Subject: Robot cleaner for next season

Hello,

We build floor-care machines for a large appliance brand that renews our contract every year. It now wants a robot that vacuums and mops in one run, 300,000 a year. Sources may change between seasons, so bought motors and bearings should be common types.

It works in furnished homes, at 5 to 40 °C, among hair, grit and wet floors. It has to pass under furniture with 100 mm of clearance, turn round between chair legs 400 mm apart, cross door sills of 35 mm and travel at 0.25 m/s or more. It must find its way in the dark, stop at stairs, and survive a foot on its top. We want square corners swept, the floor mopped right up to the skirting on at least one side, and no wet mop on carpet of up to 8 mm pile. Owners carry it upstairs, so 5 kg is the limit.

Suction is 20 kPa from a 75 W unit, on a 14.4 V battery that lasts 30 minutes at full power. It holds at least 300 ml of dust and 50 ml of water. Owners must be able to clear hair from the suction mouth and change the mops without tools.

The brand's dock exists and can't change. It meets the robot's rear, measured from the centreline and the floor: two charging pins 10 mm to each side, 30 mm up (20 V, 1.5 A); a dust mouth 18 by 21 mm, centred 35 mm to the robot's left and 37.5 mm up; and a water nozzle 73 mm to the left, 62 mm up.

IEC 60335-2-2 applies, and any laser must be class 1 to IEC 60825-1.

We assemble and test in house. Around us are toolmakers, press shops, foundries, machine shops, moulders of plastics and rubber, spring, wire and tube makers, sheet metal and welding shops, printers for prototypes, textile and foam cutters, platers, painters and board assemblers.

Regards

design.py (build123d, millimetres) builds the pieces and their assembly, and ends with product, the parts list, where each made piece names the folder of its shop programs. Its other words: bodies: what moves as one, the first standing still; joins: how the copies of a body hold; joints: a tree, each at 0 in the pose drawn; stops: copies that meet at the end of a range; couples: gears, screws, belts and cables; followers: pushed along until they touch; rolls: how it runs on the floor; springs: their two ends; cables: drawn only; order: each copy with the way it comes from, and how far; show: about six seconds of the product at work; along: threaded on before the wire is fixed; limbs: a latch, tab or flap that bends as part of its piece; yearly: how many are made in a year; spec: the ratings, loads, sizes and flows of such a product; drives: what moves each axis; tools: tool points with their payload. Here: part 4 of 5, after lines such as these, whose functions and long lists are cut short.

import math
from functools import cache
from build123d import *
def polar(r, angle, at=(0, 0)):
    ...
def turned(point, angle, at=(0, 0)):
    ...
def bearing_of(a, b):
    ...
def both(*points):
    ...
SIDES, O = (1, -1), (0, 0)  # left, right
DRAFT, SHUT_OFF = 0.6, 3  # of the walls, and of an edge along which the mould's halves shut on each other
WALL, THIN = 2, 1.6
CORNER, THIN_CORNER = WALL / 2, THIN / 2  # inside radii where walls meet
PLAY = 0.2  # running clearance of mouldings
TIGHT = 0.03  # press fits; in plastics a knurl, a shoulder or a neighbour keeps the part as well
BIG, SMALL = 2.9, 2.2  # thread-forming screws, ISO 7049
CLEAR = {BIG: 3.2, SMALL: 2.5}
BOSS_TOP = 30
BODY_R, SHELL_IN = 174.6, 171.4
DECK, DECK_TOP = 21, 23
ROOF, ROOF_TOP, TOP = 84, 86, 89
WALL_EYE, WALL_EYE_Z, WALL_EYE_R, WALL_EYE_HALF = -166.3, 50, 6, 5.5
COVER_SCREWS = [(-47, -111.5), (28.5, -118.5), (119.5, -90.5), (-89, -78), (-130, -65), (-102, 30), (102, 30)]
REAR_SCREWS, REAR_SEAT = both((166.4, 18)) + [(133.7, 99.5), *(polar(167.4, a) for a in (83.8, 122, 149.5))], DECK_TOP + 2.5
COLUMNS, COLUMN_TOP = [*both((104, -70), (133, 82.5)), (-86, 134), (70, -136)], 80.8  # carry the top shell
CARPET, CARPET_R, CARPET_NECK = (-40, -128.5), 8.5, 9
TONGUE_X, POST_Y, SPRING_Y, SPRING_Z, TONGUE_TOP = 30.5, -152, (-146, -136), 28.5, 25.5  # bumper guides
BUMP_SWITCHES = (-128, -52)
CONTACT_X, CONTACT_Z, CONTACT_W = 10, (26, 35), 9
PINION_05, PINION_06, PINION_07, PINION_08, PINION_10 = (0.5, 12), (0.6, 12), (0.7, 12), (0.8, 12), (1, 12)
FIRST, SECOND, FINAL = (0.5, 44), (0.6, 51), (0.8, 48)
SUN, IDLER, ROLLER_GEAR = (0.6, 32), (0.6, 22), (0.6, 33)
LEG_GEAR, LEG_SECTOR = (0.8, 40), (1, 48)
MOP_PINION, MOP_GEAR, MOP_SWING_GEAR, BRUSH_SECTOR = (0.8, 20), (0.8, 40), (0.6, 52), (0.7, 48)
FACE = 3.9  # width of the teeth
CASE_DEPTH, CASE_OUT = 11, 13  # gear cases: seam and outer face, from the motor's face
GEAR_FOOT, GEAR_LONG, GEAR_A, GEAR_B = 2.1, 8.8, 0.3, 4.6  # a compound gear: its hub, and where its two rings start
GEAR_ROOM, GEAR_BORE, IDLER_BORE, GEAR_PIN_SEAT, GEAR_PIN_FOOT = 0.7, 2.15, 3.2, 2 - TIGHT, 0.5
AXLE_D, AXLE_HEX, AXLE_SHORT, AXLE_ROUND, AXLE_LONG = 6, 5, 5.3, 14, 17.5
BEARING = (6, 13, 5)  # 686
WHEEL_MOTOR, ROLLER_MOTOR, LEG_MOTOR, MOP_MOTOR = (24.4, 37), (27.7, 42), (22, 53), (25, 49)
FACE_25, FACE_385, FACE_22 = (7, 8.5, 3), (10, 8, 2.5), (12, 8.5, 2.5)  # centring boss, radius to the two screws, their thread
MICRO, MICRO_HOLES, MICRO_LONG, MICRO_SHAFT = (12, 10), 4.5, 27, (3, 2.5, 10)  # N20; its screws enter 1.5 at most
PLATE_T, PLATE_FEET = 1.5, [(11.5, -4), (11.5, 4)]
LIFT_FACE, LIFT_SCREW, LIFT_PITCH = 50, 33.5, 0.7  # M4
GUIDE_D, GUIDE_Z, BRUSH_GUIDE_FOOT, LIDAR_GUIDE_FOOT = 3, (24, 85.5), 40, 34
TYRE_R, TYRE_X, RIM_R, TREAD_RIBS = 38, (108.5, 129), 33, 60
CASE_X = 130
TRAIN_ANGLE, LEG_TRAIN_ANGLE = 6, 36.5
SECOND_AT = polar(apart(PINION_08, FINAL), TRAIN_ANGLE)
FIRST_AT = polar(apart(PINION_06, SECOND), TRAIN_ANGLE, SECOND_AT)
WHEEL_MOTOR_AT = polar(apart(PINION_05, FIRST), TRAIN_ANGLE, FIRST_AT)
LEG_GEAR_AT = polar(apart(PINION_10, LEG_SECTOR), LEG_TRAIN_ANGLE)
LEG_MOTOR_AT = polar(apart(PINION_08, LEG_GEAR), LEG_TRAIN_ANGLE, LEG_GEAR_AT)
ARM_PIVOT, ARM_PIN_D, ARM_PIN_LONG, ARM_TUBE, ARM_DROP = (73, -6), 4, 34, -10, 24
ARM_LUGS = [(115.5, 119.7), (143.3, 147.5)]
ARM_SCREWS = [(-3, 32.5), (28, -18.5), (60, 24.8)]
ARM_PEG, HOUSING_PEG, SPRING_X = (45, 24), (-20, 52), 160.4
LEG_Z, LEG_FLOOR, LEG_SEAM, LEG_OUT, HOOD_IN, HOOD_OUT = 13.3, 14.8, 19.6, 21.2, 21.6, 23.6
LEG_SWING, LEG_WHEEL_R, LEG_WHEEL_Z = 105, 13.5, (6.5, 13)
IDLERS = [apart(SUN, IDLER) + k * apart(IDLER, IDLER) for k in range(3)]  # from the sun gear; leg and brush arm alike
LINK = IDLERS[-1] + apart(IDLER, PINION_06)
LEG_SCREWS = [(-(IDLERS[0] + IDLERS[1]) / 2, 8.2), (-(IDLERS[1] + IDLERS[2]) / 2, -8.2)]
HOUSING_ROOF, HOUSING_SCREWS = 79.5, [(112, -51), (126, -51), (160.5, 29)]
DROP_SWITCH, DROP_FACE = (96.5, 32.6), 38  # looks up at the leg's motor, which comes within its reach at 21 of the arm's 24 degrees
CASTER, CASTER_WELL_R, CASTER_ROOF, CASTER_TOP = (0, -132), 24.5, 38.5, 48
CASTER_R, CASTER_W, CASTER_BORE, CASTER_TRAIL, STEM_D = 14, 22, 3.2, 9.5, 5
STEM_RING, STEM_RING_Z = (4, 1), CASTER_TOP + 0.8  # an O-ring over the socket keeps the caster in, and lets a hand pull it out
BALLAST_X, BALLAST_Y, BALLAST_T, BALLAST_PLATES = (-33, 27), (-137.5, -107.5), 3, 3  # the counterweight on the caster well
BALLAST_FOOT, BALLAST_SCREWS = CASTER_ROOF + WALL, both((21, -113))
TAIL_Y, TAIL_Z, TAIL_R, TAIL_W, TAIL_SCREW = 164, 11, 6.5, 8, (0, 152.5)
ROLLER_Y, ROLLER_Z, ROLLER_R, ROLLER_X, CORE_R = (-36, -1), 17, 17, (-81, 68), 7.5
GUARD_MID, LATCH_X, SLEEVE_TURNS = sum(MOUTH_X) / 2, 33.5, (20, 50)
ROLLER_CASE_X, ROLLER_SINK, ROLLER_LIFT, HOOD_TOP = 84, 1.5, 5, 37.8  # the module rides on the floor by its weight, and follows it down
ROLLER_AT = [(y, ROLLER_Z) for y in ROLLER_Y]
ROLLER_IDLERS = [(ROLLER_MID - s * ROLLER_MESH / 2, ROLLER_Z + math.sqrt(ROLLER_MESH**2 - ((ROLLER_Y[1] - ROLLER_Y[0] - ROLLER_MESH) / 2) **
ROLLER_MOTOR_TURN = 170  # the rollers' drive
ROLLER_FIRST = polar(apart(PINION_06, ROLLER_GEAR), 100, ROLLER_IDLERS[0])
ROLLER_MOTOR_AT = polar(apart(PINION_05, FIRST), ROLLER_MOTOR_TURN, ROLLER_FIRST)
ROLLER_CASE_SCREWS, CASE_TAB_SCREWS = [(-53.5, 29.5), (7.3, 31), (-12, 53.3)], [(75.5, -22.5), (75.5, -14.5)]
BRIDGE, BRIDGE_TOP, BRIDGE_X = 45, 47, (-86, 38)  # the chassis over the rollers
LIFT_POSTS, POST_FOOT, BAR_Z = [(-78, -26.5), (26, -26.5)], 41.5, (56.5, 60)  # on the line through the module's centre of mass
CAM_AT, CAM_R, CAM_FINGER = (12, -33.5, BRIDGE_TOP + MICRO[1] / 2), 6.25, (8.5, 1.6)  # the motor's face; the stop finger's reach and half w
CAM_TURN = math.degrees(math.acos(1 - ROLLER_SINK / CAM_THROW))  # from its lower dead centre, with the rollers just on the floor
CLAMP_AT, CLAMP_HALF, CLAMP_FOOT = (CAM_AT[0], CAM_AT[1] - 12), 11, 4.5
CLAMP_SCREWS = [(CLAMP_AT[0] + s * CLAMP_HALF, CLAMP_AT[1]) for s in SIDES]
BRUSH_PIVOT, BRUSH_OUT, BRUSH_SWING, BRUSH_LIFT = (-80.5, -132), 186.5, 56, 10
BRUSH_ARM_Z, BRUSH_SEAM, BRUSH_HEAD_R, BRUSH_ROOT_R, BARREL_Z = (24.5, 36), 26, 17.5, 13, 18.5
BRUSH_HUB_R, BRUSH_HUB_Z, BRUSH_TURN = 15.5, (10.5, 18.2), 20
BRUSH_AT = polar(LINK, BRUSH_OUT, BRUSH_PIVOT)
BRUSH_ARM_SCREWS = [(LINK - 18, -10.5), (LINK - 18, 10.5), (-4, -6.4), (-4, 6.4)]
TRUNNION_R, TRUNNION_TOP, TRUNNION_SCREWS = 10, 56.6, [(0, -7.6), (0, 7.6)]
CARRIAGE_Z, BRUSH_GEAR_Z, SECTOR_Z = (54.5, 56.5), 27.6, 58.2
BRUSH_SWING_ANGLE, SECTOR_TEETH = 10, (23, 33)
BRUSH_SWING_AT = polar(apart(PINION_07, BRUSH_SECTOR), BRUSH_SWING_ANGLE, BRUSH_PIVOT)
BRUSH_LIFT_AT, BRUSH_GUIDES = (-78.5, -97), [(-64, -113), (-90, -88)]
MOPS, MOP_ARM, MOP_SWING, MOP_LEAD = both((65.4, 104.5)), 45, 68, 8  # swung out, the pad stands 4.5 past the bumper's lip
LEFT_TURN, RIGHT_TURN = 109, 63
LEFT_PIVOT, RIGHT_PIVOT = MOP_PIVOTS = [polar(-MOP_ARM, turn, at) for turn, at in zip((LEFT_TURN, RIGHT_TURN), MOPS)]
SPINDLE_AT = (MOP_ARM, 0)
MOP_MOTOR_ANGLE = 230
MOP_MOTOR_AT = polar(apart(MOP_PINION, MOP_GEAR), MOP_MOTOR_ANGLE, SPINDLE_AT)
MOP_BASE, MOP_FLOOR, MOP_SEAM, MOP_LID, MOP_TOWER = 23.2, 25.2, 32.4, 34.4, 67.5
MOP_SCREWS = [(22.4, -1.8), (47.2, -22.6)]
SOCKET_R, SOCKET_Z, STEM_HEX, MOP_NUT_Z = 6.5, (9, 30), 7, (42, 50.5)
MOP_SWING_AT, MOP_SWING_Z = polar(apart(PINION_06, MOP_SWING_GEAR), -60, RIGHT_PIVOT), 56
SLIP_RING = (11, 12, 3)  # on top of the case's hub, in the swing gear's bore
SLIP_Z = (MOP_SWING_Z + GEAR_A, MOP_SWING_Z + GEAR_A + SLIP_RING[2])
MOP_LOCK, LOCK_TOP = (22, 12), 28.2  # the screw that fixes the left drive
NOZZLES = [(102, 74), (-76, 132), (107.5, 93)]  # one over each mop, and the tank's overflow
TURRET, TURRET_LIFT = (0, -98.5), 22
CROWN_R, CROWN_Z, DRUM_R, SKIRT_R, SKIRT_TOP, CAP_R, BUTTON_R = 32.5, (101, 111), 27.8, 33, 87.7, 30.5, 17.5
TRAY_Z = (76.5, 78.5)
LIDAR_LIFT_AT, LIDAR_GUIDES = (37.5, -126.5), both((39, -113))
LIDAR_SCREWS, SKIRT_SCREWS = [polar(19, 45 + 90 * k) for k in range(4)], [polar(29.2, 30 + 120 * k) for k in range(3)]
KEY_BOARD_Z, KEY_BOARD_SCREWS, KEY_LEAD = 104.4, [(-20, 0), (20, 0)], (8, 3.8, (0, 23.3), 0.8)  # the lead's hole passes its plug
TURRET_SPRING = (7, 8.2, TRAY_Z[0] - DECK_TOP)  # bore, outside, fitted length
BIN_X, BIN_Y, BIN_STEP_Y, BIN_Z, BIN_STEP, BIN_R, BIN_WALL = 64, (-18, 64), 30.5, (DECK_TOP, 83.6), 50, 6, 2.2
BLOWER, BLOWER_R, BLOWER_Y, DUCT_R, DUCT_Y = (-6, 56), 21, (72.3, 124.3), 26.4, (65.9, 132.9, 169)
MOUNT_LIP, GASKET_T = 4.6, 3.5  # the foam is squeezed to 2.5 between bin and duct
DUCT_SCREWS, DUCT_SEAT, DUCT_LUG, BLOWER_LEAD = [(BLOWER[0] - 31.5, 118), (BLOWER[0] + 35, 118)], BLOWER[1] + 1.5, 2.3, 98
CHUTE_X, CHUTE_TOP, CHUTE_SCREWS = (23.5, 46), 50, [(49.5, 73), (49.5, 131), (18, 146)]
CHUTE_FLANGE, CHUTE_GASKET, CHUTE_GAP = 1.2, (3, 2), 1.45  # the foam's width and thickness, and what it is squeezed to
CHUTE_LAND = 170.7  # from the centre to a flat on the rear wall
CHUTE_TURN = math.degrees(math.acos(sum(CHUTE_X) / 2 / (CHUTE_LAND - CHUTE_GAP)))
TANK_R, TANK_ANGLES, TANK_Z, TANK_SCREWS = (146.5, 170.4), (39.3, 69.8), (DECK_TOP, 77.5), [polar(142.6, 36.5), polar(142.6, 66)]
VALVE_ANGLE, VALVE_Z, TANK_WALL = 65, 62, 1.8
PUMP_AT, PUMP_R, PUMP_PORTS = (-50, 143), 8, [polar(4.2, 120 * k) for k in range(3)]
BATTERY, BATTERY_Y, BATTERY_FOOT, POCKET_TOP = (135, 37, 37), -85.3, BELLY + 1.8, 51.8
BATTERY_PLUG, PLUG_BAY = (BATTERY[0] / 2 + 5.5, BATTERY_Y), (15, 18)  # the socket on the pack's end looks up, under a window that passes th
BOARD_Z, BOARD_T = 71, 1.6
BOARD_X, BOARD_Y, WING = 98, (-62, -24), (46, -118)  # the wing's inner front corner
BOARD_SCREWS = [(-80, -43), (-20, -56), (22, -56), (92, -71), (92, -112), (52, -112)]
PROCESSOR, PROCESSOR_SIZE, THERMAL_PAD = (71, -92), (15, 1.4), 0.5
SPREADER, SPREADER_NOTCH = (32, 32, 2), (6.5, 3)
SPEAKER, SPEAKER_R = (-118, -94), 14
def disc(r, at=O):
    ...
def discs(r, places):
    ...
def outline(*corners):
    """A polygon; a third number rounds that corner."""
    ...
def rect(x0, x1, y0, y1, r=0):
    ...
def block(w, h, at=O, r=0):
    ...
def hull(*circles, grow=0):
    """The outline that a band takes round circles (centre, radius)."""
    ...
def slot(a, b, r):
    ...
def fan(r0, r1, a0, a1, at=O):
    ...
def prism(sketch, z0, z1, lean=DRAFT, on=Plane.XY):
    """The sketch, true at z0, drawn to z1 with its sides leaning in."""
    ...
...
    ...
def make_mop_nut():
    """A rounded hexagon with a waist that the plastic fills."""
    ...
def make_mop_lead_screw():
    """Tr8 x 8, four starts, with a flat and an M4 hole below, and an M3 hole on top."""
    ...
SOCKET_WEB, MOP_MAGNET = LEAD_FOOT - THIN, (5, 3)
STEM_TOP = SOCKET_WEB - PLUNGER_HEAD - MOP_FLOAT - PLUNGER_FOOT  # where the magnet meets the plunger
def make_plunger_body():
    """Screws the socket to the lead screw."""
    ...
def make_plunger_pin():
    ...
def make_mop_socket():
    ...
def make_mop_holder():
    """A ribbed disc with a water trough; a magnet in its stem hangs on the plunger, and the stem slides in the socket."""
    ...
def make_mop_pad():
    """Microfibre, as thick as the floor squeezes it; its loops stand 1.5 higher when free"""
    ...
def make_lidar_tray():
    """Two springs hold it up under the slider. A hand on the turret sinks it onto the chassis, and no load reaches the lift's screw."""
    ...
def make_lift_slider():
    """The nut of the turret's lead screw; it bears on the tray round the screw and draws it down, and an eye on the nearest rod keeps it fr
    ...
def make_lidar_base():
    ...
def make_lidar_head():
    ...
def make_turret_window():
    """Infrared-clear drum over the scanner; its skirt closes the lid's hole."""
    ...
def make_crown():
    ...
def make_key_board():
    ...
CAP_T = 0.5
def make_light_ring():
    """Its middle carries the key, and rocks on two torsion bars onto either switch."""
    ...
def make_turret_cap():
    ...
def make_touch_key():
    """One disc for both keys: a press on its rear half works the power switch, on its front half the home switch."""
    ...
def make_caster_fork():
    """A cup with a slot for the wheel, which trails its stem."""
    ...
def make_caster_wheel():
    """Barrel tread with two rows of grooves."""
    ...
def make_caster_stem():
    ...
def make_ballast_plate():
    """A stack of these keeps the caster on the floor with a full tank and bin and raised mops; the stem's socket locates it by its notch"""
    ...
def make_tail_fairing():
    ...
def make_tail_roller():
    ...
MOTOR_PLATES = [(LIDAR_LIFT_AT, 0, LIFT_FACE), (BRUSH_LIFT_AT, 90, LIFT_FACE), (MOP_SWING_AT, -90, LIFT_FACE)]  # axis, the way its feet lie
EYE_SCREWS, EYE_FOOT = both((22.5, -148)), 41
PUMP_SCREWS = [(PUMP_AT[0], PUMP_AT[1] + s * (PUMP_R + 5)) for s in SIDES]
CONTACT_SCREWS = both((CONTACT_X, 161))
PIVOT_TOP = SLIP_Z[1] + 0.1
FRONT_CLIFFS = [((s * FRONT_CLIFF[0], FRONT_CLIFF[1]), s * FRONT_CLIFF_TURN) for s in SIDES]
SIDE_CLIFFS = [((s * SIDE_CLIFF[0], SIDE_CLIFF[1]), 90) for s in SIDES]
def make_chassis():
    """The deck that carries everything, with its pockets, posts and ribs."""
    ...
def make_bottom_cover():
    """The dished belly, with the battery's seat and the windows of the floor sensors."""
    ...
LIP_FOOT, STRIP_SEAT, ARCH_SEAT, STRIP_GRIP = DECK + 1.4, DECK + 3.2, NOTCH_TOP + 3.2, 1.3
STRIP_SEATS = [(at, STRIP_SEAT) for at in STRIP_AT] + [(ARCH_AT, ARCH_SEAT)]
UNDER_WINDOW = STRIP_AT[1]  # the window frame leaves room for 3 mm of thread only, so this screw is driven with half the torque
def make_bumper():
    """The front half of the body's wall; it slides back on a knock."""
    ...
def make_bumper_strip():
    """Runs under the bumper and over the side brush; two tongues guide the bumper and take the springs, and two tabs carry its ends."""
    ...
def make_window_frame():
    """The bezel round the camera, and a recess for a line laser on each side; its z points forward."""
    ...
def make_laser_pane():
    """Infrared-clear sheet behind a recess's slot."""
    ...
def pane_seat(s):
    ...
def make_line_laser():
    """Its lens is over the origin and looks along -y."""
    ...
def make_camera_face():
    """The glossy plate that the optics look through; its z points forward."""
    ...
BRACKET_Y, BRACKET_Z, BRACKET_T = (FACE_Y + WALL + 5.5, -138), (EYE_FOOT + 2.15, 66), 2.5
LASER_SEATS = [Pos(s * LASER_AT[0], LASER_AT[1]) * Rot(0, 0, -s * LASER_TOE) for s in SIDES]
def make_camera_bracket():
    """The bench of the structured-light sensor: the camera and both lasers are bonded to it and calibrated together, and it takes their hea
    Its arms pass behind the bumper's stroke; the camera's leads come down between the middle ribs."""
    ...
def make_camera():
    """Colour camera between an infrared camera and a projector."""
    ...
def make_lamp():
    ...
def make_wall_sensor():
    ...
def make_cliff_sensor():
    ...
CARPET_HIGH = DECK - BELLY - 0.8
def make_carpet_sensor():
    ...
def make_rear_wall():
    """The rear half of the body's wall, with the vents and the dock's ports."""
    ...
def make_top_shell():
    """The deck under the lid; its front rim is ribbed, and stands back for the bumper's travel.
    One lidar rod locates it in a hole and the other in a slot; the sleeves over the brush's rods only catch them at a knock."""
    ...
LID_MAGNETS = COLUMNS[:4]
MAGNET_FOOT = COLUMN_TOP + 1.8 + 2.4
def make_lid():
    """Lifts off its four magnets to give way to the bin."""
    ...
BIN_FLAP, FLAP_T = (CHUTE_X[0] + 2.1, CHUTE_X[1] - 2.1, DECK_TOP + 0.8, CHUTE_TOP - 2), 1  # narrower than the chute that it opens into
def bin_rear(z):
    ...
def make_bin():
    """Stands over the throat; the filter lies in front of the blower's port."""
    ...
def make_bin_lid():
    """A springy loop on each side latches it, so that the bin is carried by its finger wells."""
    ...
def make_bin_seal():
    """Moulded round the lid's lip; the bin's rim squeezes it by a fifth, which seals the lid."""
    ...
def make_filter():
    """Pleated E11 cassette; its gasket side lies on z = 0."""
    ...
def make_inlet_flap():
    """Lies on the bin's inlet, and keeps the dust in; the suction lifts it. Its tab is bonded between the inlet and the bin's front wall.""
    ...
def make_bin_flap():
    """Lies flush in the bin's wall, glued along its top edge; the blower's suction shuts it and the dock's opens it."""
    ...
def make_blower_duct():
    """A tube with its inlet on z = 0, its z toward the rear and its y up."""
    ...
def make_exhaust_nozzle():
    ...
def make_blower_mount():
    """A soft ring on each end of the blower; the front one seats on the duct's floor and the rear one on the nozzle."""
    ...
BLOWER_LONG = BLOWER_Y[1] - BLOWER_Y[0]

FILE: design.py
def make_blower():
    with BuildPart() as blower:
        add(spun([(11, 0), (BLOWER_R, 0), (BLOWER_R, BLOWER_LONG), (BLOWER_R - 2, BLOWER_LONG), (BLOWER_R - 2, 12), (11, 4)]))
        add(spun([(1.53, 15), (13, 15), (13, BLOWER_LONG - 2), (0, BLOWER_LONG - 2), (0, 40), (1.53, 40)]))
        plate(Sketch([(Rot(0, 0, 60 * k) * rect(12, BLOWER_R - 1, -0.6, 0.6)).face() for k in range(6)]), 16, 36)  # guide vanes
        plate(block(7, 12, (0, BLOWER_LEAD - BLOWER_Y[0])), 1 - BLOWER_R, -BLOWER_R - 2.8, ALONG_X)
        cut(block(5, 10, (0, BLOWER_LEAD - BLOWER_Y[0])), -BLOWER_R, -BLOWER_R - 2.8, ALONG_X)  # socket
    return blower.part


def make_impeller():
    with BuildPart() as impeller:
        add(spun([(0, 3), (2.5, 3), (6, 10), (16, 13), (16, 14.5), (1.5, 14.5), (1.5, 39.9), (0, 39.9)]))
        for k in range(7):
            add(Rot(0, 0, 360 / 7 * k) * prism(outline((2, 4.5), (10, 4.5), (15.8, 10.5), (15.8, 13.5), (2, 13.5)), -0.35, 0.35, 0, FORWARD))
    return impeller.part


def make_muffler():
    """Open-cell foam that the exhaust passes through."""
    with BuildPart() as foam:
        plate(disc(15.8), 0, 10)
    return foam.part


def make_inlet_gasket():
    with BuildPart() as gasket:
        plate(disc(24) - disc(18.5), 0, GASKET_T)
    return gasket.part


CHUTE_FRONT = bin_rear(DECK_TOP) + CHUTE_GAP


def chute_hollows():
    """The passage, and the draft under each foot."""
    x0, x1 = CHUTE_X
    beside = prism(rect(-40, x0 + 0.15, 40, 210) + rect(x1 - 0.15, 100, 40, 210), DECK_TOP, BOSS_TOP)
    feet = [prism(rect(*((x - 25, x0 + 1) if x < x0 else (x1 - 1, x + 5)), y - 5, y + 5), BOSS_TOP, DECK_TOP, -SHUT_OFF) & beside for x, y in CHUTE_SCREWS]
    return [rounded(prism(rect(x0 + THIN, x1 - THIN, 40, 210), DECK_TOP, CHUTE_TOP - THIN), CHUTE_TOP - THIN, THIN_CORNER), *feet]


def past_chute(g, top):
    """What lies behind the chute's rear end, which leans with the rear wall; or behind a plane g before it."""
    return prism(Rot(0, 0, CHUTE_TURN) * rect(CHUTE_LAND - CHUTE_GAP - g, 215, -40, 40), DECK_TOP, top)


def make_chute():
    """Leads the dust from the bin's flap to the dock; the deck is its floor, and a flange at each end carries a gasket."""
    (x0, x1), front, f = CHUTE_X, CHUTE_FRONT, CHUTE_FLANGE
    with BuildPart() as chute:
        pad(rect(x0, x1, front + 1, 180), DECK_TOP, CHUTE_TOP)
        pad(rect(x0 - f, x1 + f, front, front + 2.2), DECK_TOP, CHUTE_TOP + f)
        add(prism(rect(x0 - f, x1 + f, 150, 181), DECK_TOP, CHUTE_TOP + f) & past_chute(THIN, 70))
        add(past_chute(0, 70), mode=Mode.SUBTRACT)
        for x, y in CHUTE_SCREWS:
            plate(hull(((x, y), 3.6), ((x0 + 2 if x < x0 else x1 - 2, y), 4.2)), BOSS_TOP, BOSS_TOP + THIN)
        add(chute_hollows(), mode=Mode.SUBTRACT)
        bosses(BIG, DUCT_SCREWS[1:], CHUTE_TOP, DUCT_SEAT, DUCT_SEAT - CHUTE_TOP)
        holes(CLEAR[BIG], CHUTE_SCREWS, BOSS_TOP, BOSS_TOP + THIN)
    return chute.part


def make_chute_gasket():
    """On each end of the chute, against the bin and the rear wall."""
    (wide, t), half, high = CHUTE_GASKET, (CHUTE_X[1] - CHUTE_X[0]) / 2 + CHUTE_FLANGE, CHUTE_TOP - DECK_TOP + CHUTE_FLANGE
    with BuildPart() as gasket:
        leg = [(half - wide, high - wide), (half - wide, 0), (half, 0), (half, high)]
        plate(outline(*((s * x, y, 0.5) for s in SIDES for x, y in leg[::s])), 0, t)
    return gasket.part


def tank_plan(g):
    spread = math.degrees(g / TANK_R[0])
    face = fan(TANK_R[0] + g, TANK_R[1] - g, TANK_ANGLES[0] + spread, TANK_ANGLES[1] - spread).face()
    return Sketch([face.fillet_2d(4.5 - g, face.vertices())])


def tank_steel():
    return prism(disc(2.6), 166, 215, 0, facing(VALVE_ANGLE, VALVE_Z))


TANK_SPOUT, SPOUT_TURN = polar(158, 66), 205
TANK_VENT = polar(158, 44)


def make_tank():
    """Holds the mops' water; the dock fills it through the valve."""
    low, top = TANK_Z
    with BuildPart() as tank:
        for end in (low, top):
            pad(tank_plan(0), BOSS_TOP, end)
        for at in TANK_SCREWS:
            plate(hull((at, 3.6), (polar(152, max(bearing_of(O, at), TANK_ANGLES[0] + 3)), 4)), BOSS_TOP, BOSS_TOP + THIN)
        round_pocket(tank_plan(TANK_WALL), top, low + WALL)
        holes(CLEAR[BIG], TANK_SCREWS, BOSS_TOP, BOSS_TOP + THIN)
        add(tank_steel(), mode=Mode.SUBTRACT)
    return tank.part


def make_tank_lid():
    top = TANK_Z[1]
    with BuildPart() as lid:
        plate(tank_plan(0.5), top, top + 1.4)
        plate(tank_plan(TANK_WALL + 0.1) - tank_plan(TANK_WALL + 1.2), top - 1.5, top)
        pad(discs(3.3, [TANK_SPOUT, TANK_VENT]), top, top - 3)
        holes(4, [TANK_SPOUT, TANK_VENT], top - 3, top + 2)  # the elbows' seats
    return lid.part


def make_elbow(foot):
    """A hose elbow whose tube reaches down to foot."""
    top = TANK_Z[1] + 1.4
    with BuildPart() as tube:
        plate(disc(2 + TIGHT), foot, top)
        plate(disc(3), top, top + 4.4)
        plate(disc(1.4, (0, top + 2.2)), 0, 7, ALONG_X)
        holes(1.6, [O], foot, top + 3)
        holes(1.6, [(0, top + 2.2)], 0, 7, ALONG_X)
    return tube.part


def make_level_sensor():
    """Senses the water through the tank's wall, 10 under the lid, and ends the dock's filling."""
    with BuildPart() as sensor:
        plate(block(12, 14, r=1), 0, 4.5)
        cut(block(6, 8, (0, 7)), 0.8, 3.8)  # socket
    return sensor.part


def make_refill_valve():
    """Its neck is squeezed by a fifth in the tank's wall, behind which its barb opens out."""
    with BuildPart() as valve:
        add(spun([(1, -6), (2.2, -6), (3.4, -2.6), (3.4, -1.9), (3, -1.9), (3, 0.2), (4, 0.2), (4, 3.6), (2.2, 3.6), (1, 2)]))
    return valve.part


def make_pump():
    with BuildPart() as pump:
        plate(disc(PUMP_R), -18, 6)
        plate(block(2 * PUMP_R, 2 * PUMP_R, r=2), 6, 18)  # the square head lies on the deck
        plate(discs(1.4, PUMP_PORTS) - discs(0.8, PUMP_PORTS), 18, 22)  # the inlet, and an outlet for each mop
        cut(block(4.5, 6), -18, -14)  # socket
    return pump.part


def strap_width():
    return prism(block(7.6, 40), -1, 15, SHUT_OFF)


def strap_hollow():
    return prism(hull((O, PUMP_R), ((0, -4), PUMP_R + 0.1)), -6, 6, 0, ALONG_X)


def make_pump_strap():
    half = PUMP_R + 5
    with BuildPart() as strap:
        add(prism(outline((-PUMP_R - THIN, -1), (PUMP_R + THIN, -1), (PUMP_R + THIN - 0.15, PUMP_R + THIN, PUMP_R), (-PUMP_R - THIN + 0.15, PUMP_R + THIN, PUMP_R)), -5, 5, 0, ALONG_X) & strap_width())
        plate(slot((0, -half), (0, half), 3.7), -1, THIN - 1)
        add(strap_hollow(), mode=Mode.SUBTRACT)
        holes(CLEAR[BIG], [(0, -half), (0, half)], -1, 2)
    return strap.part


# Electrics


def make_battery():
    """Eight 18650 cells, 4S2P, in shrink sleeve, with the socket on the end cap. The lead has slack for the pack to be plugged in outside."""
    reach = BATTERY_PLUG[0]
    with BuildPart() as pack:
        plate(block(BATTERY[1], BATTERY[2], r=9), -BATTERY[0] / 2, BATTERY[0] / 2)
        plate(block(15, 12, (0, -2)), BATTERY[0] / 2, reach + 5.5)
        cut(block(12, 14, (0, 4)), reach - 4.3, reach + 4.3)
    return pack.part


def make_battery_pad():
    with BuildPart() as foam:
        plate(block(80, 18, r=2), 0, 1.5)
    return foam.part


def make_speaker():
    with BuildPart() as speaker:
        add(spun([(0, -6), (7, -6), (7, -3.5), (SPEAKER_R, -2.5), (SPEAKER_R, 0), (SPEAKER_R - 1.5, 0), (4, -1.5), (0, -1)]))
        plate(block(7.4, 6) - block(6, 4.5), -9, -6)  # socket
    return speaker.part


CONTACT_T, CONTACT_REACH, CONTACT_BEND = 0.5, 12, 1


def make_contact():
    """A charging contact: its foot is screwed to the deck at the origin, and its face stands in the rear wall's window."""
    t, r, high = CONTACT_T, CONTACT_BEND, CONTACT_Z[1] - CONTACT_Z[0]
    with BuildPart() as contact:
        plate(outline((-5, 0), (CONTACT_REACH, 0, r + t), (CONTACT_REACH, high), (CONTACT_REACH - t, high), (CONTACT_REACH - t, t, r), (-5, t)), -CONTACT_W / 2, CONTACT_W / 2, ALONG_X)
        holes(CLEAR[SMALL], [O], 0, t)
    return contact.part


BOARD_OUTLINE = [(x, y, 2) for x, y in [(-BOARD_X, BOARD_Y[0]), (WING[0], BOARD_Y[0]), WING, (BOARD_X, WING[1]), (BOARD_X, BOARD_Y[1]), (-BOARD_X, BOARD_Y[1])]]


def make_main_board():
    with BuildPart() as board:
        plate(outline(*BOARD_OUTLINE), 0, BOARD_T)
        holes(CLEAR[BIG], BOARD_SCREWS, 0, BOARD_T)
    return board.part


def make_processor():
    with BuildPart() as chip:
        plate(block(PROCESSOR_SIZE[0], PROCESSOR_SIZE[0]), 0, PROCESSOR_SIZE[1])
    return chip.part


def make_thermal_pad():
    with BuildPart() as sheet:
        plate(block(PROCESSOR_SIZE[0], PROCESSOR_SIZE[0]), 0, THERMAL_PAD)
    return sheet.part


def make_heat_spreader():
    """Notched over the processor's crystal."""
    (x, y), (deep, half) = (size / 2 for size in SPREADER[:2]), SPREADER_NOTCH
    with BuildPart() as sheet:
        plate(outline((x, y, 3), (-x, y, 3), (-x, -y, 3), (x, -y, 3), (x, -half, 1.5), (x - deep, -half, 1.5), (x - deep, half, 1.5), (x, half, 1.5)), 0, SPREADER[2])
    return sheet.part


# Placing


def up(at, z=0, turn=0):
    return Pos(*at, z) * Rot(0, 0, turn)


def down(at, z, turn=0):
    return up(at, z, turn) * Rot(180, 0, 0)


def across(x, at, turn=0, way=1):
    """At (y, z), with the piece's z along x or against it."""
    return Plane((x, *at), x_dir=(0, *polar(1, turn)), z_dir=(way, 0, 0)).location


def side(s, at, out, turn=0, way=1):
    """In a wheel module, with the piece's z outward or inward."""
    return across(s * (CASE_X + out), (at[0], TYRE_R + at[1]), turn, s * way)


def rearward(x, y, z):
    return Plane((x, y, z), x_dir=(-1, 0, 0), z_dir=(0, 1, 0)).location


def meshed(first, *rest):
    """The turn of each gear of a train, so that tooth meets gap. first: (gear, axis, turn); rest: (ring that meshes with the gear before, ring that meshes with the next, axis)."""
    (gear, at, turn), turns = first, []
    for ring, next_gear, to in rest:
        line = bearing_of(at, to)
        turn = (line + 180 + 180 / ring[1] - (turn - line) * gear[1] / ring[1]) % (360 / ring[1])
        gear, at = next_gear, to
        turns.append(turn)
    return turns


LEG_AXES, LEG_TRAIN_Z = [(-r, 0) for r in (*IDLERS, LINK)], LEG_FLOOR + 0.12
BRUSH_AXES = [polar(LINK - r, BRUSH_OUT, BRUSH_PIVOT) for r in (*IDLERS, LINK)]
idler_train = lambda axes: [(IDLER, IDLER, at) for at in axes[:3]] + [(PINION_06, None, axes[3])]
WHEEL_TURNS = meshed((FINAL, O, 0), (PINION_08, SECOND, SECOND_AT), (PINION_06, FIRST, FIRST_AT), (PINION_05, None, WHEEL_MOTOR_AT))
LEG_DRIVE_TURNS = meshed((LEG_SECTOR, O, 0), (PINION_10, LEG_GEAR, LEG_GEAR_AT), (PINION_08, None, LEG_MOTOR_AT))
LEG_DRIVE_TURNS[1] += 180 / PINION_08[1]  # the leg gear's large ring has a gap on x
LEG_TURNS = meshed((SUN, O, 0), *idler_train(LEG_AXES))
BRUSH_TURNS = meshed((SUN, BRUSH_AT, BRUSH_TURN), *idler_train(BRUSH_AXES))
ROLLER_TURNS = [0, *meshed((ROLLER_GEAR, ROLLER_AT[0], 0), *((ROLLER_GEAR, ROLLER_GEAR, at) for at in (*ROLLER_IDLERS, ROLLER_AT[1])))]  # front, two idlers, rear
ROLLER_DRIVE_TURNS = meshed((ROLLER_GEAR, ROLLER_IDLERS[0], ROLLER_TURNS[1]), (PINION_06, FIRST, ROLLER_FIRST), (PINION_05, None, ROLLER_MOTOR_AT))
[BRUSH_SWING_TURN] = meshed((BRUSH_SECTOR, BRUSH_PIVOT, BRUSH_OUT), (PINION_07, None, BRUSH_SWING_AT))
[MOP_SWING_TURN] = meshed((MOP_SWING_GEAR, RIGHT_PIVOT, RIGHT_TURN), (PINION_06, None, MOP_SWING_AT))
[MOP_TURN] = meshed((MOP_GEAR, SPINDLE_AT, 0), (MOP_PINION, None, MOP_MOTOR_AT))
ROLLERS = list(zip(ROLLER_AT, ROLLER_TURNS[::3]))
MOP_FRAMES = [up(LEFT_PIVOT, 0, LEFT_TURN), up(RIGHT_PIVOT, 0, RIGHT_TURN)]
BRUSH_FRAME, TURRET_FRAME, FRONT_FRAME = up(BRUSH_PIVOT, 0, BRUSH_OUT), up(TURRET), FORWARD.location
BEARING_SEATS = [side(s, O, z) for s in SIDES for z in (WALL - AXLE_ROUND, WALL - BEARING[2])] + [across(ROLLER_CASE_X + z, at) for at in ROLLER_AT for z in (WALL - AXLE_ROUND, WALL - BEARING[2])]
MICRO_SEATS = [*(up(at, z, turn + 180) for at, turn, z in MOTOR_PLATES), up(BRUSH_SWING_AT, CARRIAGE_Z[0], BRUSH_SWING_ANGLE)]  # sockets away from the posts
CAM_SEAT = Plane(CAM_AT, x_dir=(0, 0, 1), z_dir=(0, 1, 0)).location

SPRING_ENDS = [[Vector(s * SPRING_X, *at) for at in (HOUSING_PEG, (ARM_PEG[0], TYRE_R + ARM_PEG[1]))] for s in SIDES]
SPRING_EYE = 2.3  # from a hook's middle to the spring's coils
SPRING_LONG = (SPRING_ENDS[0][1] - SPRING_ENDS[0][0]).length - 2 * SPRING_EYE
ARM_PIN_HEAD = ARM_LUGS[1][1] + 0.1 - CASE_X
CHUTE_ENDS = [Pos(sum(CHUTE_X) / 2, bin_rear(DECK_TOP) + CHUTE_GAP, DECK_TOP) * FORWARD.location * Rot(-DRAFT, 0, 0), facing(CHUTE_TURN, DECK_TOP).location * Pos(0, 0, CHUTE_LAND - CHUTE_GAP) * Rot(DRAFT, 0, 0)]
LEVEL_SEAT = up(polar(sum(TANK_R) / 2, TANK_ANGLES[0]), BOSS_TOP, TANK_ANGLES[0]) * Rot(90 - DRAFT, 0, 0) * Pos(0, TANK_Z[1] - 10 - BOSS_TOP)
BATTERY_Z = BATTERY_FOOT + BATTERY[2] / 2
PUMP_Z = DECK_TOP + PUMP_R


def make_suspension_spring():
    return make_ring(5, 7, SPRING_LONG)


def make_bumper_spring():
    return make_ring(4, 5, SPRING_Y[1] - SPRING_Y[0])


def make_turret_spring():
    return make_ring(*TURRET_SPRING)


def on_bin(x, depth, z):
    """On the bin's rear wall, which leans with its draft."""
    return Pos(x, bin_rear(z) - depth, z) * Rot(-DRAFT, 0, 0)


if __name__ == "__main__":
    assembly = Compound(children=[
        Pos() * make_chassis(),  # Chassis-1
        Pos() * make_bottom_cover(),  # Bottom cover-1
        *[down(at, DECK - WALL) * make_screw(BIG, 9.5) for at in COVER_SCREWS],  # Cover screw
        Pos() * make_rear_wall(),  # Rear wall-1
        *[down(at, DECK + 2.8) * make_screw(BIG, 9.5) for at in REAR_SCREWS],  # Rear wall screw
        Pos() * make_top_shell(),  # Top shell-1
        *[up(at, COLUMN_TOP + 1.8) * make_screw(BIG, 9.5) for at in COLUMNS],  # Top screw
        Pos() * make_lid(),  # Lid-1
        *[up(at, MAGNET_FOOT) * make_magnet(6, 2) for at in LID_MAGNETS],  # Magnet
        Pos() * make_bumper(),  # Bumper-1
        Pos() * make_bumper_strip(),  # Bumper strip-1
        *[down(at, seat - STRIP_GRIP) * make_screw(SMALL, 6.5) for at, seat in STRIP_SEATS if at != UNDER_WINDOW],  # Strip screw
        down(UNDER_WINDOW, STRIP_SEAT - STRIP_GRIP) * make_screw(SMALL, 4.5),  # Short strip screw-1
        FRONT_FRAME * make_window_frame(),  # Window frame-1
        *[pane_seat(s) * make_laser_pane() for s in SIDES],  # Laser pane
        facing(WALL_EYE, WALL_EYE_Z).location * Pos(0, 0, BODY_R - 2.2) * make_wall_sensor(),  # Wall sensor-1
        *[up(at, TONGUE_TOP + PLAY) * make_ring(2.2, 7, 0.5) for at in both((TONGUE_X, POST_Y))],  # Bumper washer
        *[up(at, TONGUE_TOP + PLAY + 0.5) * make_screw(SMALL, 6.5) for at in both((TONGUE_X, POST_Y))],  # Bumper screw
        *[rearward(s * TONGUE_X, SPRING_Y[0], SPRING_Z) * make_bumper_spring() for s in SIDES],  # Bumper spring
        FRONT_FRAME * make_camera_face(),  # Camera face-1
        FRONT_FRAME * make_camera(),  # Camera-1
        FRONT_FRAME * make_lamp(),  # Lamp-1
        Pos() * make_camera_bracket(),  # Camera bracket-1
        *[seat * Pos(0, 0, BRACKET_Z[0] + BRACKET_T) * make_line_laser() for seat in LASER_SEATS],  # Line laser
        *[up(at, BRACKET_Z[0] + BRACKET_T) * make_screw(BIG, 13) for at in EYE_SCREWS],  # Camera screw
        *[up(at, DECK - 3.2, turn) * make_cliff_sensor() for at, turn in FRONT_CLIFFS] + [up(at, DECK, turn) * make_cliff_sensor() for at, turn in SIDE_CLIFFS],  # Cliff sensor
        up(CARPET, DECK - CARPET_HIGH) * make_carpet_sensor(),  # Carpet sensor-1
        *[down((s * DROP_SWITCH[0], DROP_SWITCH[1]), DROP_FACE, -90 * s) * make_optical_switch() for s in SIDES] + [facing(a, ROOF - 2.5).location * Pos(0, 0, 164) * Rot(180, 0, 0) * make_optical_switch() for a in BUMP_SWITCHES],  # Optical switch
        up(CASTER) * make_caster_fork(),  # Caster fork-1
        up(CASTER) * make_caster_stem(),  # Caster stem-1
        up(CASTER, STEM_RING_Z) * make_o_ring(*STEM_RING),  # Stem ring-1
        across(0, (CASTER[1] + CASTER_TRAIL, CASTER_R)) * make_caster_wheel(),  # Caster wheel-1
        across(-14, (CASTER[1] + CASTER_TRAIL, CASTER_R)) * make_pin(3, 28),  # Caster pin-1
        *[Pos(0, 0, BALLAST_FOOT + k * BALLAST_T) * make_ballast_plate() for k in range(BALLAST_PLATES)],  # Ballast plate
        *[up(at, BALLAST_FOOT + BALLAST_PLATES * BALLAST_T) * make_screw(BIG, 16) for at in BALLAST_SCREWS],  # Ballast screw
        Pos() * make_tail_fairing(),  # Tail fairing-1
        across(0, (TAIL_Y, TAIL_Z)) * make_tail_roller(),  # Tail roller-1
        across(-8, (TAIL_Y, TAIL_Z)) * make_pin(2, 16),  # Tail pin-1
        down(TAIL_SCREW, DECK - WALL) * make_screw(BIG, 9.5),  # Tail screw-1

        side(1, O, 0) * make_left_arm(),  # Left arm-1
        side(-1, O, 0, way=-1) * make_right_arm(),  # Right arm-1
        *[side(1, O, CASE_DEPTH) * make_arm_plate(), side(-1, O, CASE_OUT, way=-1) * make_arm_plate()],  # Arm plate
        side(1, O, 0) * make_left_hood(),  # Left leg hood-1
        side(-1, O, 0, way=-1) * make_right_hood(),  # Right leg hood-1
        side(1, O, 0) * make_left_leg(),  # Left leg-1
        side(-1, O, 0, way=-1) * make_right_leg(),  # Right leg-1
        side(1, O, 0) * make_left_leg_cover(),  # Left leg cover-1
        side(-1, O, 0, way=-1) * make_right_leg_cover(),  # Right leg cover-1
        Pos() * make_left_wheel_housing(),  # Left wheel housing-1
        Pos() * make_right_wheel_housing(),  # Right wheel housing-1
        *[up(at, BOSS_TOP + WALL) * make_screw(BIG, 8) for at in both(*HOUSING_SCREWS)],  # Housing screw
        *[side(s, at, CASE_OUT + WALL) * make_screw(BIG, 13) for s in SIDES for at in ARM_SCREWS],  # Arm screw
        *[side(s, at, LEG_OUT) * make_screw(SMALL, 6.5) for s in SIDES for at in LEG_SCREWS],  # Leg screw
        *[side(s, ARM_PIVOT, ARM_PIN_HEAD) * make_arm_pin() for s in SIDES],  # Arm pin
        *[side(s, ARM_PIVOT, ARM_PIN_HEAD - ARM_PIN_GROOVE[0] - 0.02, -90, -1) * make_pin_clip() for s in SIDES],  # Pin clip
        *[Plane(a + (b - a).normalized() * SPRING_EYE, z_dir=b - a).location * make_suspension_spring() for a, b in SPRING_ENDS],  # Suspension spring
        *[side(s, O, TYRE_X[0] - CASE_X) * make_wheel() for s in SIDES],  # Wheel
        *[side(s, O, TYRE_X[0] - CASE_X) * make_tyre() for s in SIDES],  # Tyre
        *[side(s, O, WALL - AXLE_ROUND - AXLE_SHORT - THIN, way=-1) * make_screw(3, 8) for s in SIDES],  # Wheel screw
        *[side(s, O, WALL - AXLE_ROUND) * make_axle() for s in SIDES] + [across(ROLLER_CASE_X + WALL, at, turn, -1) * make_axle() for at, turn in ROLLERS],  # Axle
        *[seat * make_bearing_inner() for seat in BEARING_SEATS],  # Bearing inner
        *[seat * make_bearing_outer() for seat in BEARING_SEATS],  # Bearing outer
        *[side(s, O, GEAR_FOOT) * make_final_gear() for s in SIDES],  # Final gear
        *[side(s, SECOND_AT, GEAR_FOOT, WHEEL_TURNS[0]) * make_second_gear() for s in SIDES],  # Second gear
        *[side(s, FIRST_AT, GEAR_FOOT, WHEEL_TURNS[1]) * make_first_gear() for s in SIDES] + [across(ROLLER_CASE_X + GEAR_FOOT + GEAR_LONG, ROLLER_FIRST, ROLLER_DRIVE_TURNS[0], -1) * make_first_gear()],  # First gear
        *[side(s, WHEEL_MOTOR_AT, GEAR_FOOT, WHEEL_TURNS[2]) * make_motor_pinion() for s in SIDES],  # Motor pinion
        *[side(s, at, GEAR_PIN_FOOT) * make_pin(2, CASE_OUT - GEAR_PIN_FOOT) for s in SIDES for at in (FIRST_AT, SECOND_AT)]
        + [across(ROLLER_CASE_X + GEAR_PIN_FOOT, at) * make_pin(2, CASE_OUT - GEAR_PIN_FOOT) for at in (*ROLLER_IDLERS, ROLLER_FIRST)],  # Gear pin
        *[side(s, WHEEL_MOTOR_AT, 0, TRAIN_ANGLE) * make_can_motor(WHEEL_MOTOR, 2, FACE_25) for s in SIDES],  # Wheel motor
        *[side(s, WHEEL_MOTOR_AT, 0, WHEEL_TURNS[2]) * make_shaft(2, 1.7, 6.5) for s in SIDES],  # Wheel motor shaft
        *[side(s, at, WALL) * make_screw(3, 5) for s in SIDES for at in either_side(WHEEL_MOTOR_AT, FACE_25[1], TRAIN_ANGLE)]
        + [frame * down(at, MOP_SEAM) * make_screw(3, 5) for frame in MOP_FRAMES for at in either_side(MOP_MOTOR_AT, FACE_25[1], MOP_MOTOR_ANGLE)],  # Motor screw
        *[side(s, LEG_MOTOR_AT, CASE_DEPTH, LEG_MOTOR_TURN) * make_can_motor(LEG_MOTOR, 4, FACE_22, 21) for s in SIDES],  # Leg motor
        *[side(s, LEG_MOTOR_AT, CASE_DEPTH, LEG_DRIVE_TURNS[1]) * make_shaft(4, 3.5, 10.3) for s in SIDES],  # Leg motor shaft
        *[side(s, at, CASE_OUT) * make_screw(2.5, 5) for s in SIDES for at in either_side(LEG_MOTOR_AT, FACE_22[1], LEG_MOTOR_TURN)],  # Leg motor screw
        *[side(s, LEG_MOTOR_AT, LEG_GEAR_Z[2] - FACE - GEAR_A, LEG_DRIVE_TURNS[1]) * make_leg_pinion() for s in SIDES],  # Leg pinion
        *[side(s, LEG_GEAR_AT, LEG_GEAR_Z[0], LEG_DRIVE_TURNS[0]) * make_leg_gear() for s in SIDES],  # Leg gear
        *[side(s, LEG_GEAR_AT, CASE_DEPTH + 0.2) * make_pin(3, 12) for s in SIDES],  # Leg gear pin
        *[side(s, O, LEG_TRAIN_Z) * make_leg_sun_gear() for s in SIDES],  # Leg sun gear
        *[side(s, at, LEG_TRAIN_Z, turn) * make_leg_idler() for s in SIDES for at, turn in zip(LEG_AXES[:3], LEG_TURNS)],  # Leg idler
        *[side(s, LEG_AXES[3], LEG_TRAIN_Z, LEG_TURNS[3]) * make_leg_wheel_pinion() for s in SIDES],  # Leg wheel pinion
        *[side(s, LEG_AXES[3], 0, LEG_TURNS[3]) * make_leg_axle() for s in SIDES],  # Leg axle
        *[side(s, LEG_AXES[3], LEG_WHEEL_Z[0]) * make_leg_wheel() for s in SIDES],  # Leg wheel
        *[side(s, LEG_AXES[3], LEG_WHEEL_Z[0]) * make_leg_tyre() for s in SIDES],  # Leg tyre

        Pos() * make_roller_hood(),  # Roller hood-1
        Pos() * make_roller_guard(),  # Roller guard-1
        Pos() * make_floor_lip(),  # Floor lip-1
        across(ROLLER_CASE_X, O) * make_roller_case(),  # Roller case-1
        across(ROLLER_CASE_X + CASE_DEPTH, O) * make_roller_case_plate(),  # Roller case plate-1
        *[across(ROLLER_CASE_X + CASE_OUT, at) * make_screw(SMALL, 6.5) for at in ROLLER_CASE_SCREWS],  # Roller case screw
        *[up(at, CASE_TAB[1]) * make_screw(BIG, 8) for at in CASE_TAB_SCREWS],  # Tab screw
        across(ROLLER_CASE_X, ROLLER_MOTOR_AT, ROLLER_MOTOR_TURN + 180) * make_can_motor(ROLLER_MOTOR, 2.3, FACE_385),  # Roller motor-1
        across(ROLLER_CASE_X, ROLLER_MOTOR_AT, ROLLER_DRIVE_TURNS[1]) * make_shaft(2.3, 2.3, 10.7),  # Roller motor shaft-1
        *[across(ROLLER_CASE_X + WALL, at) * make_screw(2.5, 5) for at in either_side(ROLLER_MOTOR_AT, FACE_385[1], ROLLER_MOTOR_TURN)],  # Roller motor screw
        across(ROLLER_CASE_X + GEAR_FOOT + GEAR_B - GEAR_A, ROLLER_MOTOR_AT, ROLLER_DRIVE_TURNS[1]) * make_roller_pinion(),  # Roller pinion-1
        *[across(ROLLER_CASE_X + GEAR_FOOT, at, turn) * make_roller_gear() for at, turn in ROLLERS],  # Roller gear
        *[across(ROLLER_CASE_X + GEAR_FOOT, at, turn) * make_roller_idler() for at, turn in zip(ROLLER_IDLERS, ROLLER_TURNS[1:])],  # Roller idler
        *[across(ROLLER_X[1], at, turn, -1) * make_roller_core() for at, turn in ROLLERS],  # Roller core
        across(ROLLER_X[1], ROLLER_AT[0], SLEEVE_TURNS[0], -1) * make_front_sleeve(),  # Front sleeve-1
        across(ROLLER_X[1], ROLLER_AT[1], SLEEVE_TURNS[1], -1) * make_rear_sleeve(),  # Rear sleeve-1
        *[across(ROLLER_X[1], ROLLER_AT[1], SLEEVE_TURNS[1] + a, -1) * make_bristle_row() for a in (45, 225)],  # Bristle row
        *[up(at, POST_FOOT) * make_ring(3.2, 6, BAR_Z[0] - POST_FOOT) for at in LIFT_POSTS],  # Lift post
        *[up(at, BAR_Z[1]) * make_screw(BIG, 25) for at in LIFT_POSTS],  # Post screw
        Pos() * make_lift_bar(),  # Lift bar-1
        CAM_SEAT * make_micro_motor(),  # Cam motor-1
        CAM_SEAT * Rot(0, 0, CAM_TURN) * make_shaft(*MICRO_SHAFT),  # Cam motor shaft-1
        CAM_SEAT * up(O, 0.9, CAM_TURN) * make_lift_cam(),  # Lift cam-1
        up(CLAMP_AT, BRIDGE_TOP, 90) * make_motor_clamp(),  # Motor clamp-1
        *[up(at, BRIDGE_TOP + CLAMP_FOOT + THIN) * make_screw(BIG, 8) for at in CLAMP_SCREWS],  # Clamp screw
        Pos() * make_suction_seal(),  # Suction seal-1

        *[up(at, GUIDE_Z[0]) * make_pin(GUIDE_D, GUIDE_Z[1] - GUIDE_Z[0]) for at in LIDAR_GUIDES + BRUSH_GUIDES],  # Guide rod
        *[up(at, z, turn) * make_motor_plate() for at, turn, z in MOTOR_PLATES],  # Motor plate
        *[up(turned(p, turn, at), z + PLATE_T) * make_screw(BIG, 8) for at, turn, z in MOTOR_PLATES for p in PLATE_FEET],  # Plate screw
        *[seat * make_micro_motor() for seat in MICRO_SEATS[:2]],  # Lift motor
        *[seat * make_lift_screw() for seat in MICRO_SEATS[:2]],  # Lift screw
        Pos() * make_lift_slider(),  # Lift slider-1
        *[up(at, DECK_TOP) * make_turret_spring() for at in LIDAR_GUIDES],  # Turret spring
        MICRO_SEATS[2] * make_micro_motor(),  # Mop swing motor-1
        up(MOP_SWING_AT, LIFT_FACE, MOP_SWING_TURN) * make_shaft(*MICRO_SHAFT),  # Mop swing motor shaft-1
        up(MOP_SWING_AT, MOP_SWING_Z, MOP_SWING_TURN) * make_brush_pinion(),  # Mop swing pinion-1
        up(RIGHT_PIVOT, MOP_SWING_Z, RIGHT_TURN) * make_mop_swing_gear(),  # Mop swing gear-1
        up(RIGHT_PIVOT, SLIP_Z[0]) * make_ring(*SLIP_RING),  # Slip ring-1
        MICRO_SEATS[3] * make_micro_motor(),  # Brush swing motor-1
        up(BRUSH_SWING_AT, CARRIAGE_Z[0], BRUSH_SWING_TURN) * make_shaft(*MICRO_SHAFT),  # Brush swing motor shaft-1
        up(BRUSH_SWING_AT, SECTOR_Z, BRUSH_SWING_TURN) * make_swing_pinion(),  # Swing pinion-1
        *[seat * Pos(0, s * MICRO_HOLES, PLATE_T) * make_screw(1.6, 3) for seat in MICRO_SEATS for s in SIDES] + [BRUSH_FRAME * down((s * MICRO_HOLES, 0), BRUSH_CEILING) * make_screw(1.6, 3) for s in SIDES],  # Micro screw
        Pos() * make_brush_carriage(),  # Brush carriage-1
        BRUSH_FRAME * make_brush_arm(),  # Brush arm-1
        BRUSH_FRAME * make_brush_arm_cover(),  # Brush arm cover-1
        *[BRUSH_FRAME * down(at, BRUSH_SEAM + THIN - 1.3) * make_screw(SMALL, 6.5) for at in BRUSH_ARM_SCREWS],  # Brush arm screw
        BRUSH_FRAME * make_brush_sector(),  # Brush sector-1
        *[BRUSH_FRAME * up(at, SECTOR_Z + GEAR_A) * make_screw(SMALL, 9.5) for at in TRUNNION_SCREWS],  # Sector screw
        down(BRUSH_PIVOT, BRUSH_ARM_Z[1], BRUSH_OUT + 90) * make_micro_motor(),  # Brush motor-1
        down(BRUSH_PIVOT, BRUSH_ARM_Z[1], BRUSH_TURNS[3]) * make_shaft(*MICRO_SHAFT),  # Brush motor shaft-1
        up(BRUSH_PIVOT, BRUSH_GEAR_Z, BRUSH_TURNS[3]) * make_brush_pinion(),  # Brush pinion-1
        *[up(at, BRUSH_GEAR_Z, turn) * make_idler() for at, turn in zip(BRUSH_AXES[:3], BRUSH_TURNS)],  # Idler
        up(BRUSH_AT, BRUSH_GEAR_Z, BRUSH_TURN) * make_sun_gear(),  # Sun gear-1
        up(BRUSH_AT, 0, BRUSH_TURN) * make_brush_spindle(),  # Brush spindle-1
        up(BRUSH_AT, 0, BRUSH_TURN) * make_brush_hub(),  # Brush hub-1
        *[up(BRUSH_AT, 0, BRUSH_TURN + 120 * k) * make_tuft() for k in range(3)],  # Tuft
        down(BRUSH_AT, SPINDLE_Z[0] - 1.4) * make_screw(SMALL, 9.5),  # Brush screw-1

        *[frame * make_mop_case() for frame in MOP_FRAMES],  # Mop case
        *[frame * make_mop_case_cover() for frame in MOP_FRAMES],  # Mop case cover
        *[frame * up(at, MOP_LID) * make_screw(SMALL, 6.5) for frame in MOP_FRAMES for at in MOP_SCREWS],  # Mop case screw
        *[frame * down(MOP_MOTOR_AT, MOP_LID, MOP_MOTOR_ANGLE) * make_can_motor(MOP_MOTOR, 4, FACE_25, 21) for frame in MOP_FRAMES],  # Mop motor
        *[frame * down(MOP_MOTOR_AT, MOP_LID, MOP_TURN) * make_shaft(4, 3.5, 8.8) for frame in MOP_FRAMES],  # Mop motor shaft
        *[frame * up(MOP_MOTOR_AT, MOP_GEAR_Z, MOP_TURN) * make_mop_pinion() for frame in MOP_FRAMES],  # Mop pinion

        *[frame * up(SPINDLE_AT, MOP_NUT_Z[1]) * make_mop_gear() for frame in MOP_FRAMES],  # Mop gear
        *[frame * up(SPINDLE_AT) * make_mop_socket() for frame in MOP_FRAMES],  # Mop socket
        *[frame * up(SPINDLE_AT) * make_mop_holder() for frame in MOP_FRAMES],  # Mop holder
        *[frame * up(SPINDLE_AT) * make_mop_pad() for frame in MOP_FRAMES],  # Mop pad
        MOP_FRAMES[0] * up(SPINDLE_AT) * make_mop_lead_screw(),  # Left lead screw-1
        MOP_FRAMES[1] * up(SPINDLE_AT) * make_mop_lead_screw(),  # Right lead screw-1
        MOP_FRAMES[0] * up(SPINDLE_AT) * make_mop_nut(),  # Left lead nut-1
        MOP_FRAMES[1] * up(SPINDLE_AT) * make_mop_nut(),  # Right lead nut-1
        *[up(at, DRAG_Z) * make_o_ring(12.5, 1.6) for at in MOPS],  # Drag ring
        *[up(at, MOP_NUT_Z[1]) * make_ring(3.2, 11, 0.8) for at in MOPS] + [up(at, PIVOT_TOP) * make_ring(3.2, 11, 0.8) for at in MOP_PIVOTS],  # Wide washer
        *[up(at, MOP_NUT_Z[1] + 0.8) * make_screw(3, 6) for at in MOPS],  # Spindle screw
        *[up(at, SOCKET_WEB) * make_plunger_body() for at in MOPS],  # Plunger body
        *[up(at, SOCKET_WEB) * make_plunger_pin() for at in MOPS],  # Plunger pin
        *[up(at, PIVOT_TOP + 0.8) * make_screw(BIG, 9.5) for at in MOP_PIVOTS],  # Pivot screw
        MOP_FRAMES[0] * up(MOP_LOCK, LOCK_TOP + THIN) * make_screw(BIG, 8),  # Lock screw-1
        *[up(at, STEM_TOP - MOP_MAGNET[1]) * make_magnet(*MOP_MAGNET) for at in MOPS],  # Mop magnet

        TURRET_FRAME * make_lidar_tray(),  # Lidar tray-1
        TURRET_FRAME * make_lidar_base(),  # Lidar base-1
        TURRET_FRAME * make_lidar_head(),  # Lidar head-1
        *[TURRET_FRAME * down(at, TRAY_Z[0]) * make_screw(2, 6) for at in LIDAR_SCREWS],  # Lidar screw
        TURRET_FRAME * make_turret_window(),  # Turret window-1
        *[TURRET_FRAME * down(at, TRAY_Z[0]) * make_screw(SMALL, 6.5) for at in SKIRT_SCREWS],  # Skirt screw
        TURRET_FRAME * make_crown(),  # Crown-1
        up(TURRET, KEY_BOARD_Z) * make_key_board(),  # Key board-1
        *[TURRET_FRAME * up(at, KEY_BOARD_Z + 0.8) * make_screw(SMALL, 6.5) for at in KEY_BOARD_SCREWS],  # Key board screw
        Pos() * make_light_ring(),  # Light ring-1
        up(TURRET, CROWN_Z[1] - CAP_T) * make_turret_cap(),  # Turret cap-1
        up(TURRET, CROWN_Z[1] - CAP_T) * make_touch_key(),  # Touch key-1

        Pos() * make_bin(),  # Bin-1
        Pos() * make_bin_lid(),  # Bin lid-1
        Pos() * make_bin_seal(),  # Bin seal-1
        Pos() * make_inlet_flap(),  # Inlet flap-1
        on_bin(BLOWER[0], BIN_WALL, BLOWER[1]) * Rot(90, 0, 0) * make_filter(),  # Filter-1
        rearward(sum(BIN_FLAP[:2]) / 2, bin_rear(sum(BIN_FLAP[2:]) / 2) - FLAP_T, sum(BIN_FLAP[2:]) / 2) * make_bin_flap(),  # Bin flap-1
        rearward(BLOWER[0], DUCT_Y[0], BLOWER[1]) * make_blower_duct(),  # Blower duct-1
        rearward(BLOWER[0], DUCT_Y[0] - GASKET_T, BLOWER[1]) * make_inlet_gasket(),  # Inlet gasket-1
        rearward(BLOWER[0], BLOWER_Y[0], BLOWER[1]) * make_blower(),  # Blower-1
        rearward(BLOWER[0], BLOWER_Y[0], BLOWER[1]) * make_impeller(),  # Impeller-1
        *[rearward(BLOWER[0], BLOWER_Y[0] - MOUNT_LIP, BLOWER[1]) * make_blower_mount(), rearward(BLOWER[0], BLOWER_Y[1] + MOUNT_LIP, BLOWER[1]) * Rot(180, 0, 0) * make_blower_mount()],  # Blower mount
        rearward(BLOWER[0], DUCT_Y[1], BLOWER[1]) * make_exhaust_nozzle(),  # Exhaust nozzle-1
        rearward(BLOWER[0], DUCT_Y[2] - 11, BLOWER[1]) * make_muffler(),  # Muffler-1
        *[up(at, DUCT_SEAT + DUCT_LUG) * make_screw(BIG, 9.5) for at in DUCT_SCREWS],  # Duct screw
        Pos() * make_chute(),  # Chute-1
        *[seat * make_chute_gasket() for seat in CHUTE_ENDS],  # Chute gasket
        *[up(at, BOSS_TOP + THIN) * make_screw(BIG, 8) for at in CHUTE_SCREWS],  # Chute screw
        Pos() * make_tank(),  # Tank-1
        Pos() * make_tank_lid(),  # Tank lid-1
        up(TANK_SPOUT, 0, SPOUT_TURN) * make_elbow(TANK_Z[0] + 3),  # Dip tube-1
        up(TANK_VENT, 0, bearing_of(TANK_VENT, NOZZLES[2])) * make_elbow(TANK_Z[1] - 3),  # Vent elbow-1
        LEVEL_SEAT * make_level_sensor(),  # Level sensor-1
        *[up(at, BOSS_TOP + THIN) * make_screw(BIG, 8) for at in TANK_SCREWS],  # Tank screw
        facing(VALVE_ANGLE, VALVE_Z).location * Pos(0, 0, TANK_R[1] - 0.3) * make_refill_valve(),  # Refill valve-1
        across(PUMP_AT[0], (PUMP_AT[1], PUMP_Z), 90, -1) * make_pump(),  # Pump-1
        up(PUMP_AT, PUMP_Z) * make_pump_strap(),  # Pump strap-1
        *[up(at, BOSS_TOP + THIN) * make_screw(BIG, 8) for at in PUMP_SCREWS],  # Pump screw
        across(0, (BATTERY_Y, BATTERY_Z)) * make_battery(),  # Battery-1
        Pos(0, BATTERY_Y, POCKET_TOP - WALL - 1.5) * make_battery_pad(),  # Battery pad-1
        Pos(0, 0, BOARD_Z) * make_main_board(),  # Main board-1
        up(PROCESSOR, BOARD_Z + BOARD_T) * make_processor(),  # Processor-1
        up(PROCESSOR, BOARD_Z + BOARD_T + PROCESSOR_SIZE[1]) * make_thermal_pad(),  # Thermal pad-1
        up(PROCESSOR, BOARD_Z + BOARD_T + PROCESSOR_SIZE[1] + THERMAL_PAD) * make_heat_spreader(),  # Heat spreader-1
        *[up(at, BOARD_Z + BOARD_T) * make_screw(BIG, 8) for at in BOARD_SCREWS],  # Board screw
        up(SPEAKER, ROOF) * make_speaker(),  # Speaker-1
        *[up(at, CONTACT_Z[0]) * make_contact() for at in CONTACT_SCREWS],  # Charging contact
        *[up(at, CONTACT_Z[0] + CONTACT_T) * make_screw(SMALL, 6.5) for at in CONTACT_SCREWS],  # Contact screw
    ])


# The product


def copies(name, *numbers):
    return [f"{name}-{n}" for n in numbers]


def every(name, last, first=1):
    return copies(name, *range(first, last + 1))


def made(material, finish, *names):
    return {name: {"folder": name.lower().replace(" ", "_"), "material": material, "finish": finish} for name in names}


def standard(size, *names):
    return {name: {"bought": size} for name in names}


def unit(name, finish, material, grams, **more):
    return {"bought": name, "finish": finish, "material": material, "grams": grams, **more}


def thread(d, pitch, places, z0, z1, male=False):
    return [{"male": male, "d": d, "pitch": pitch, "from": [*at, z0], "to": [*at, z1]} for at in places]


def motor(name, rating, grams, face, depth=4, shaft=None, **more):
    _, reach, screw = face
    holes_in_face = thread(screw, {1.6: 0.35, 2.5: 0.45, 3: 0.5}[screw], [(0, -reach), (0, reach)], 0, -depth)
    return {name: unit(rating, "zinc steel", "steel", grams, threads=holes_in_face), shaft or name + " shaft": {"bought": rating, "finish": "steel", "material": "steel", **more}}
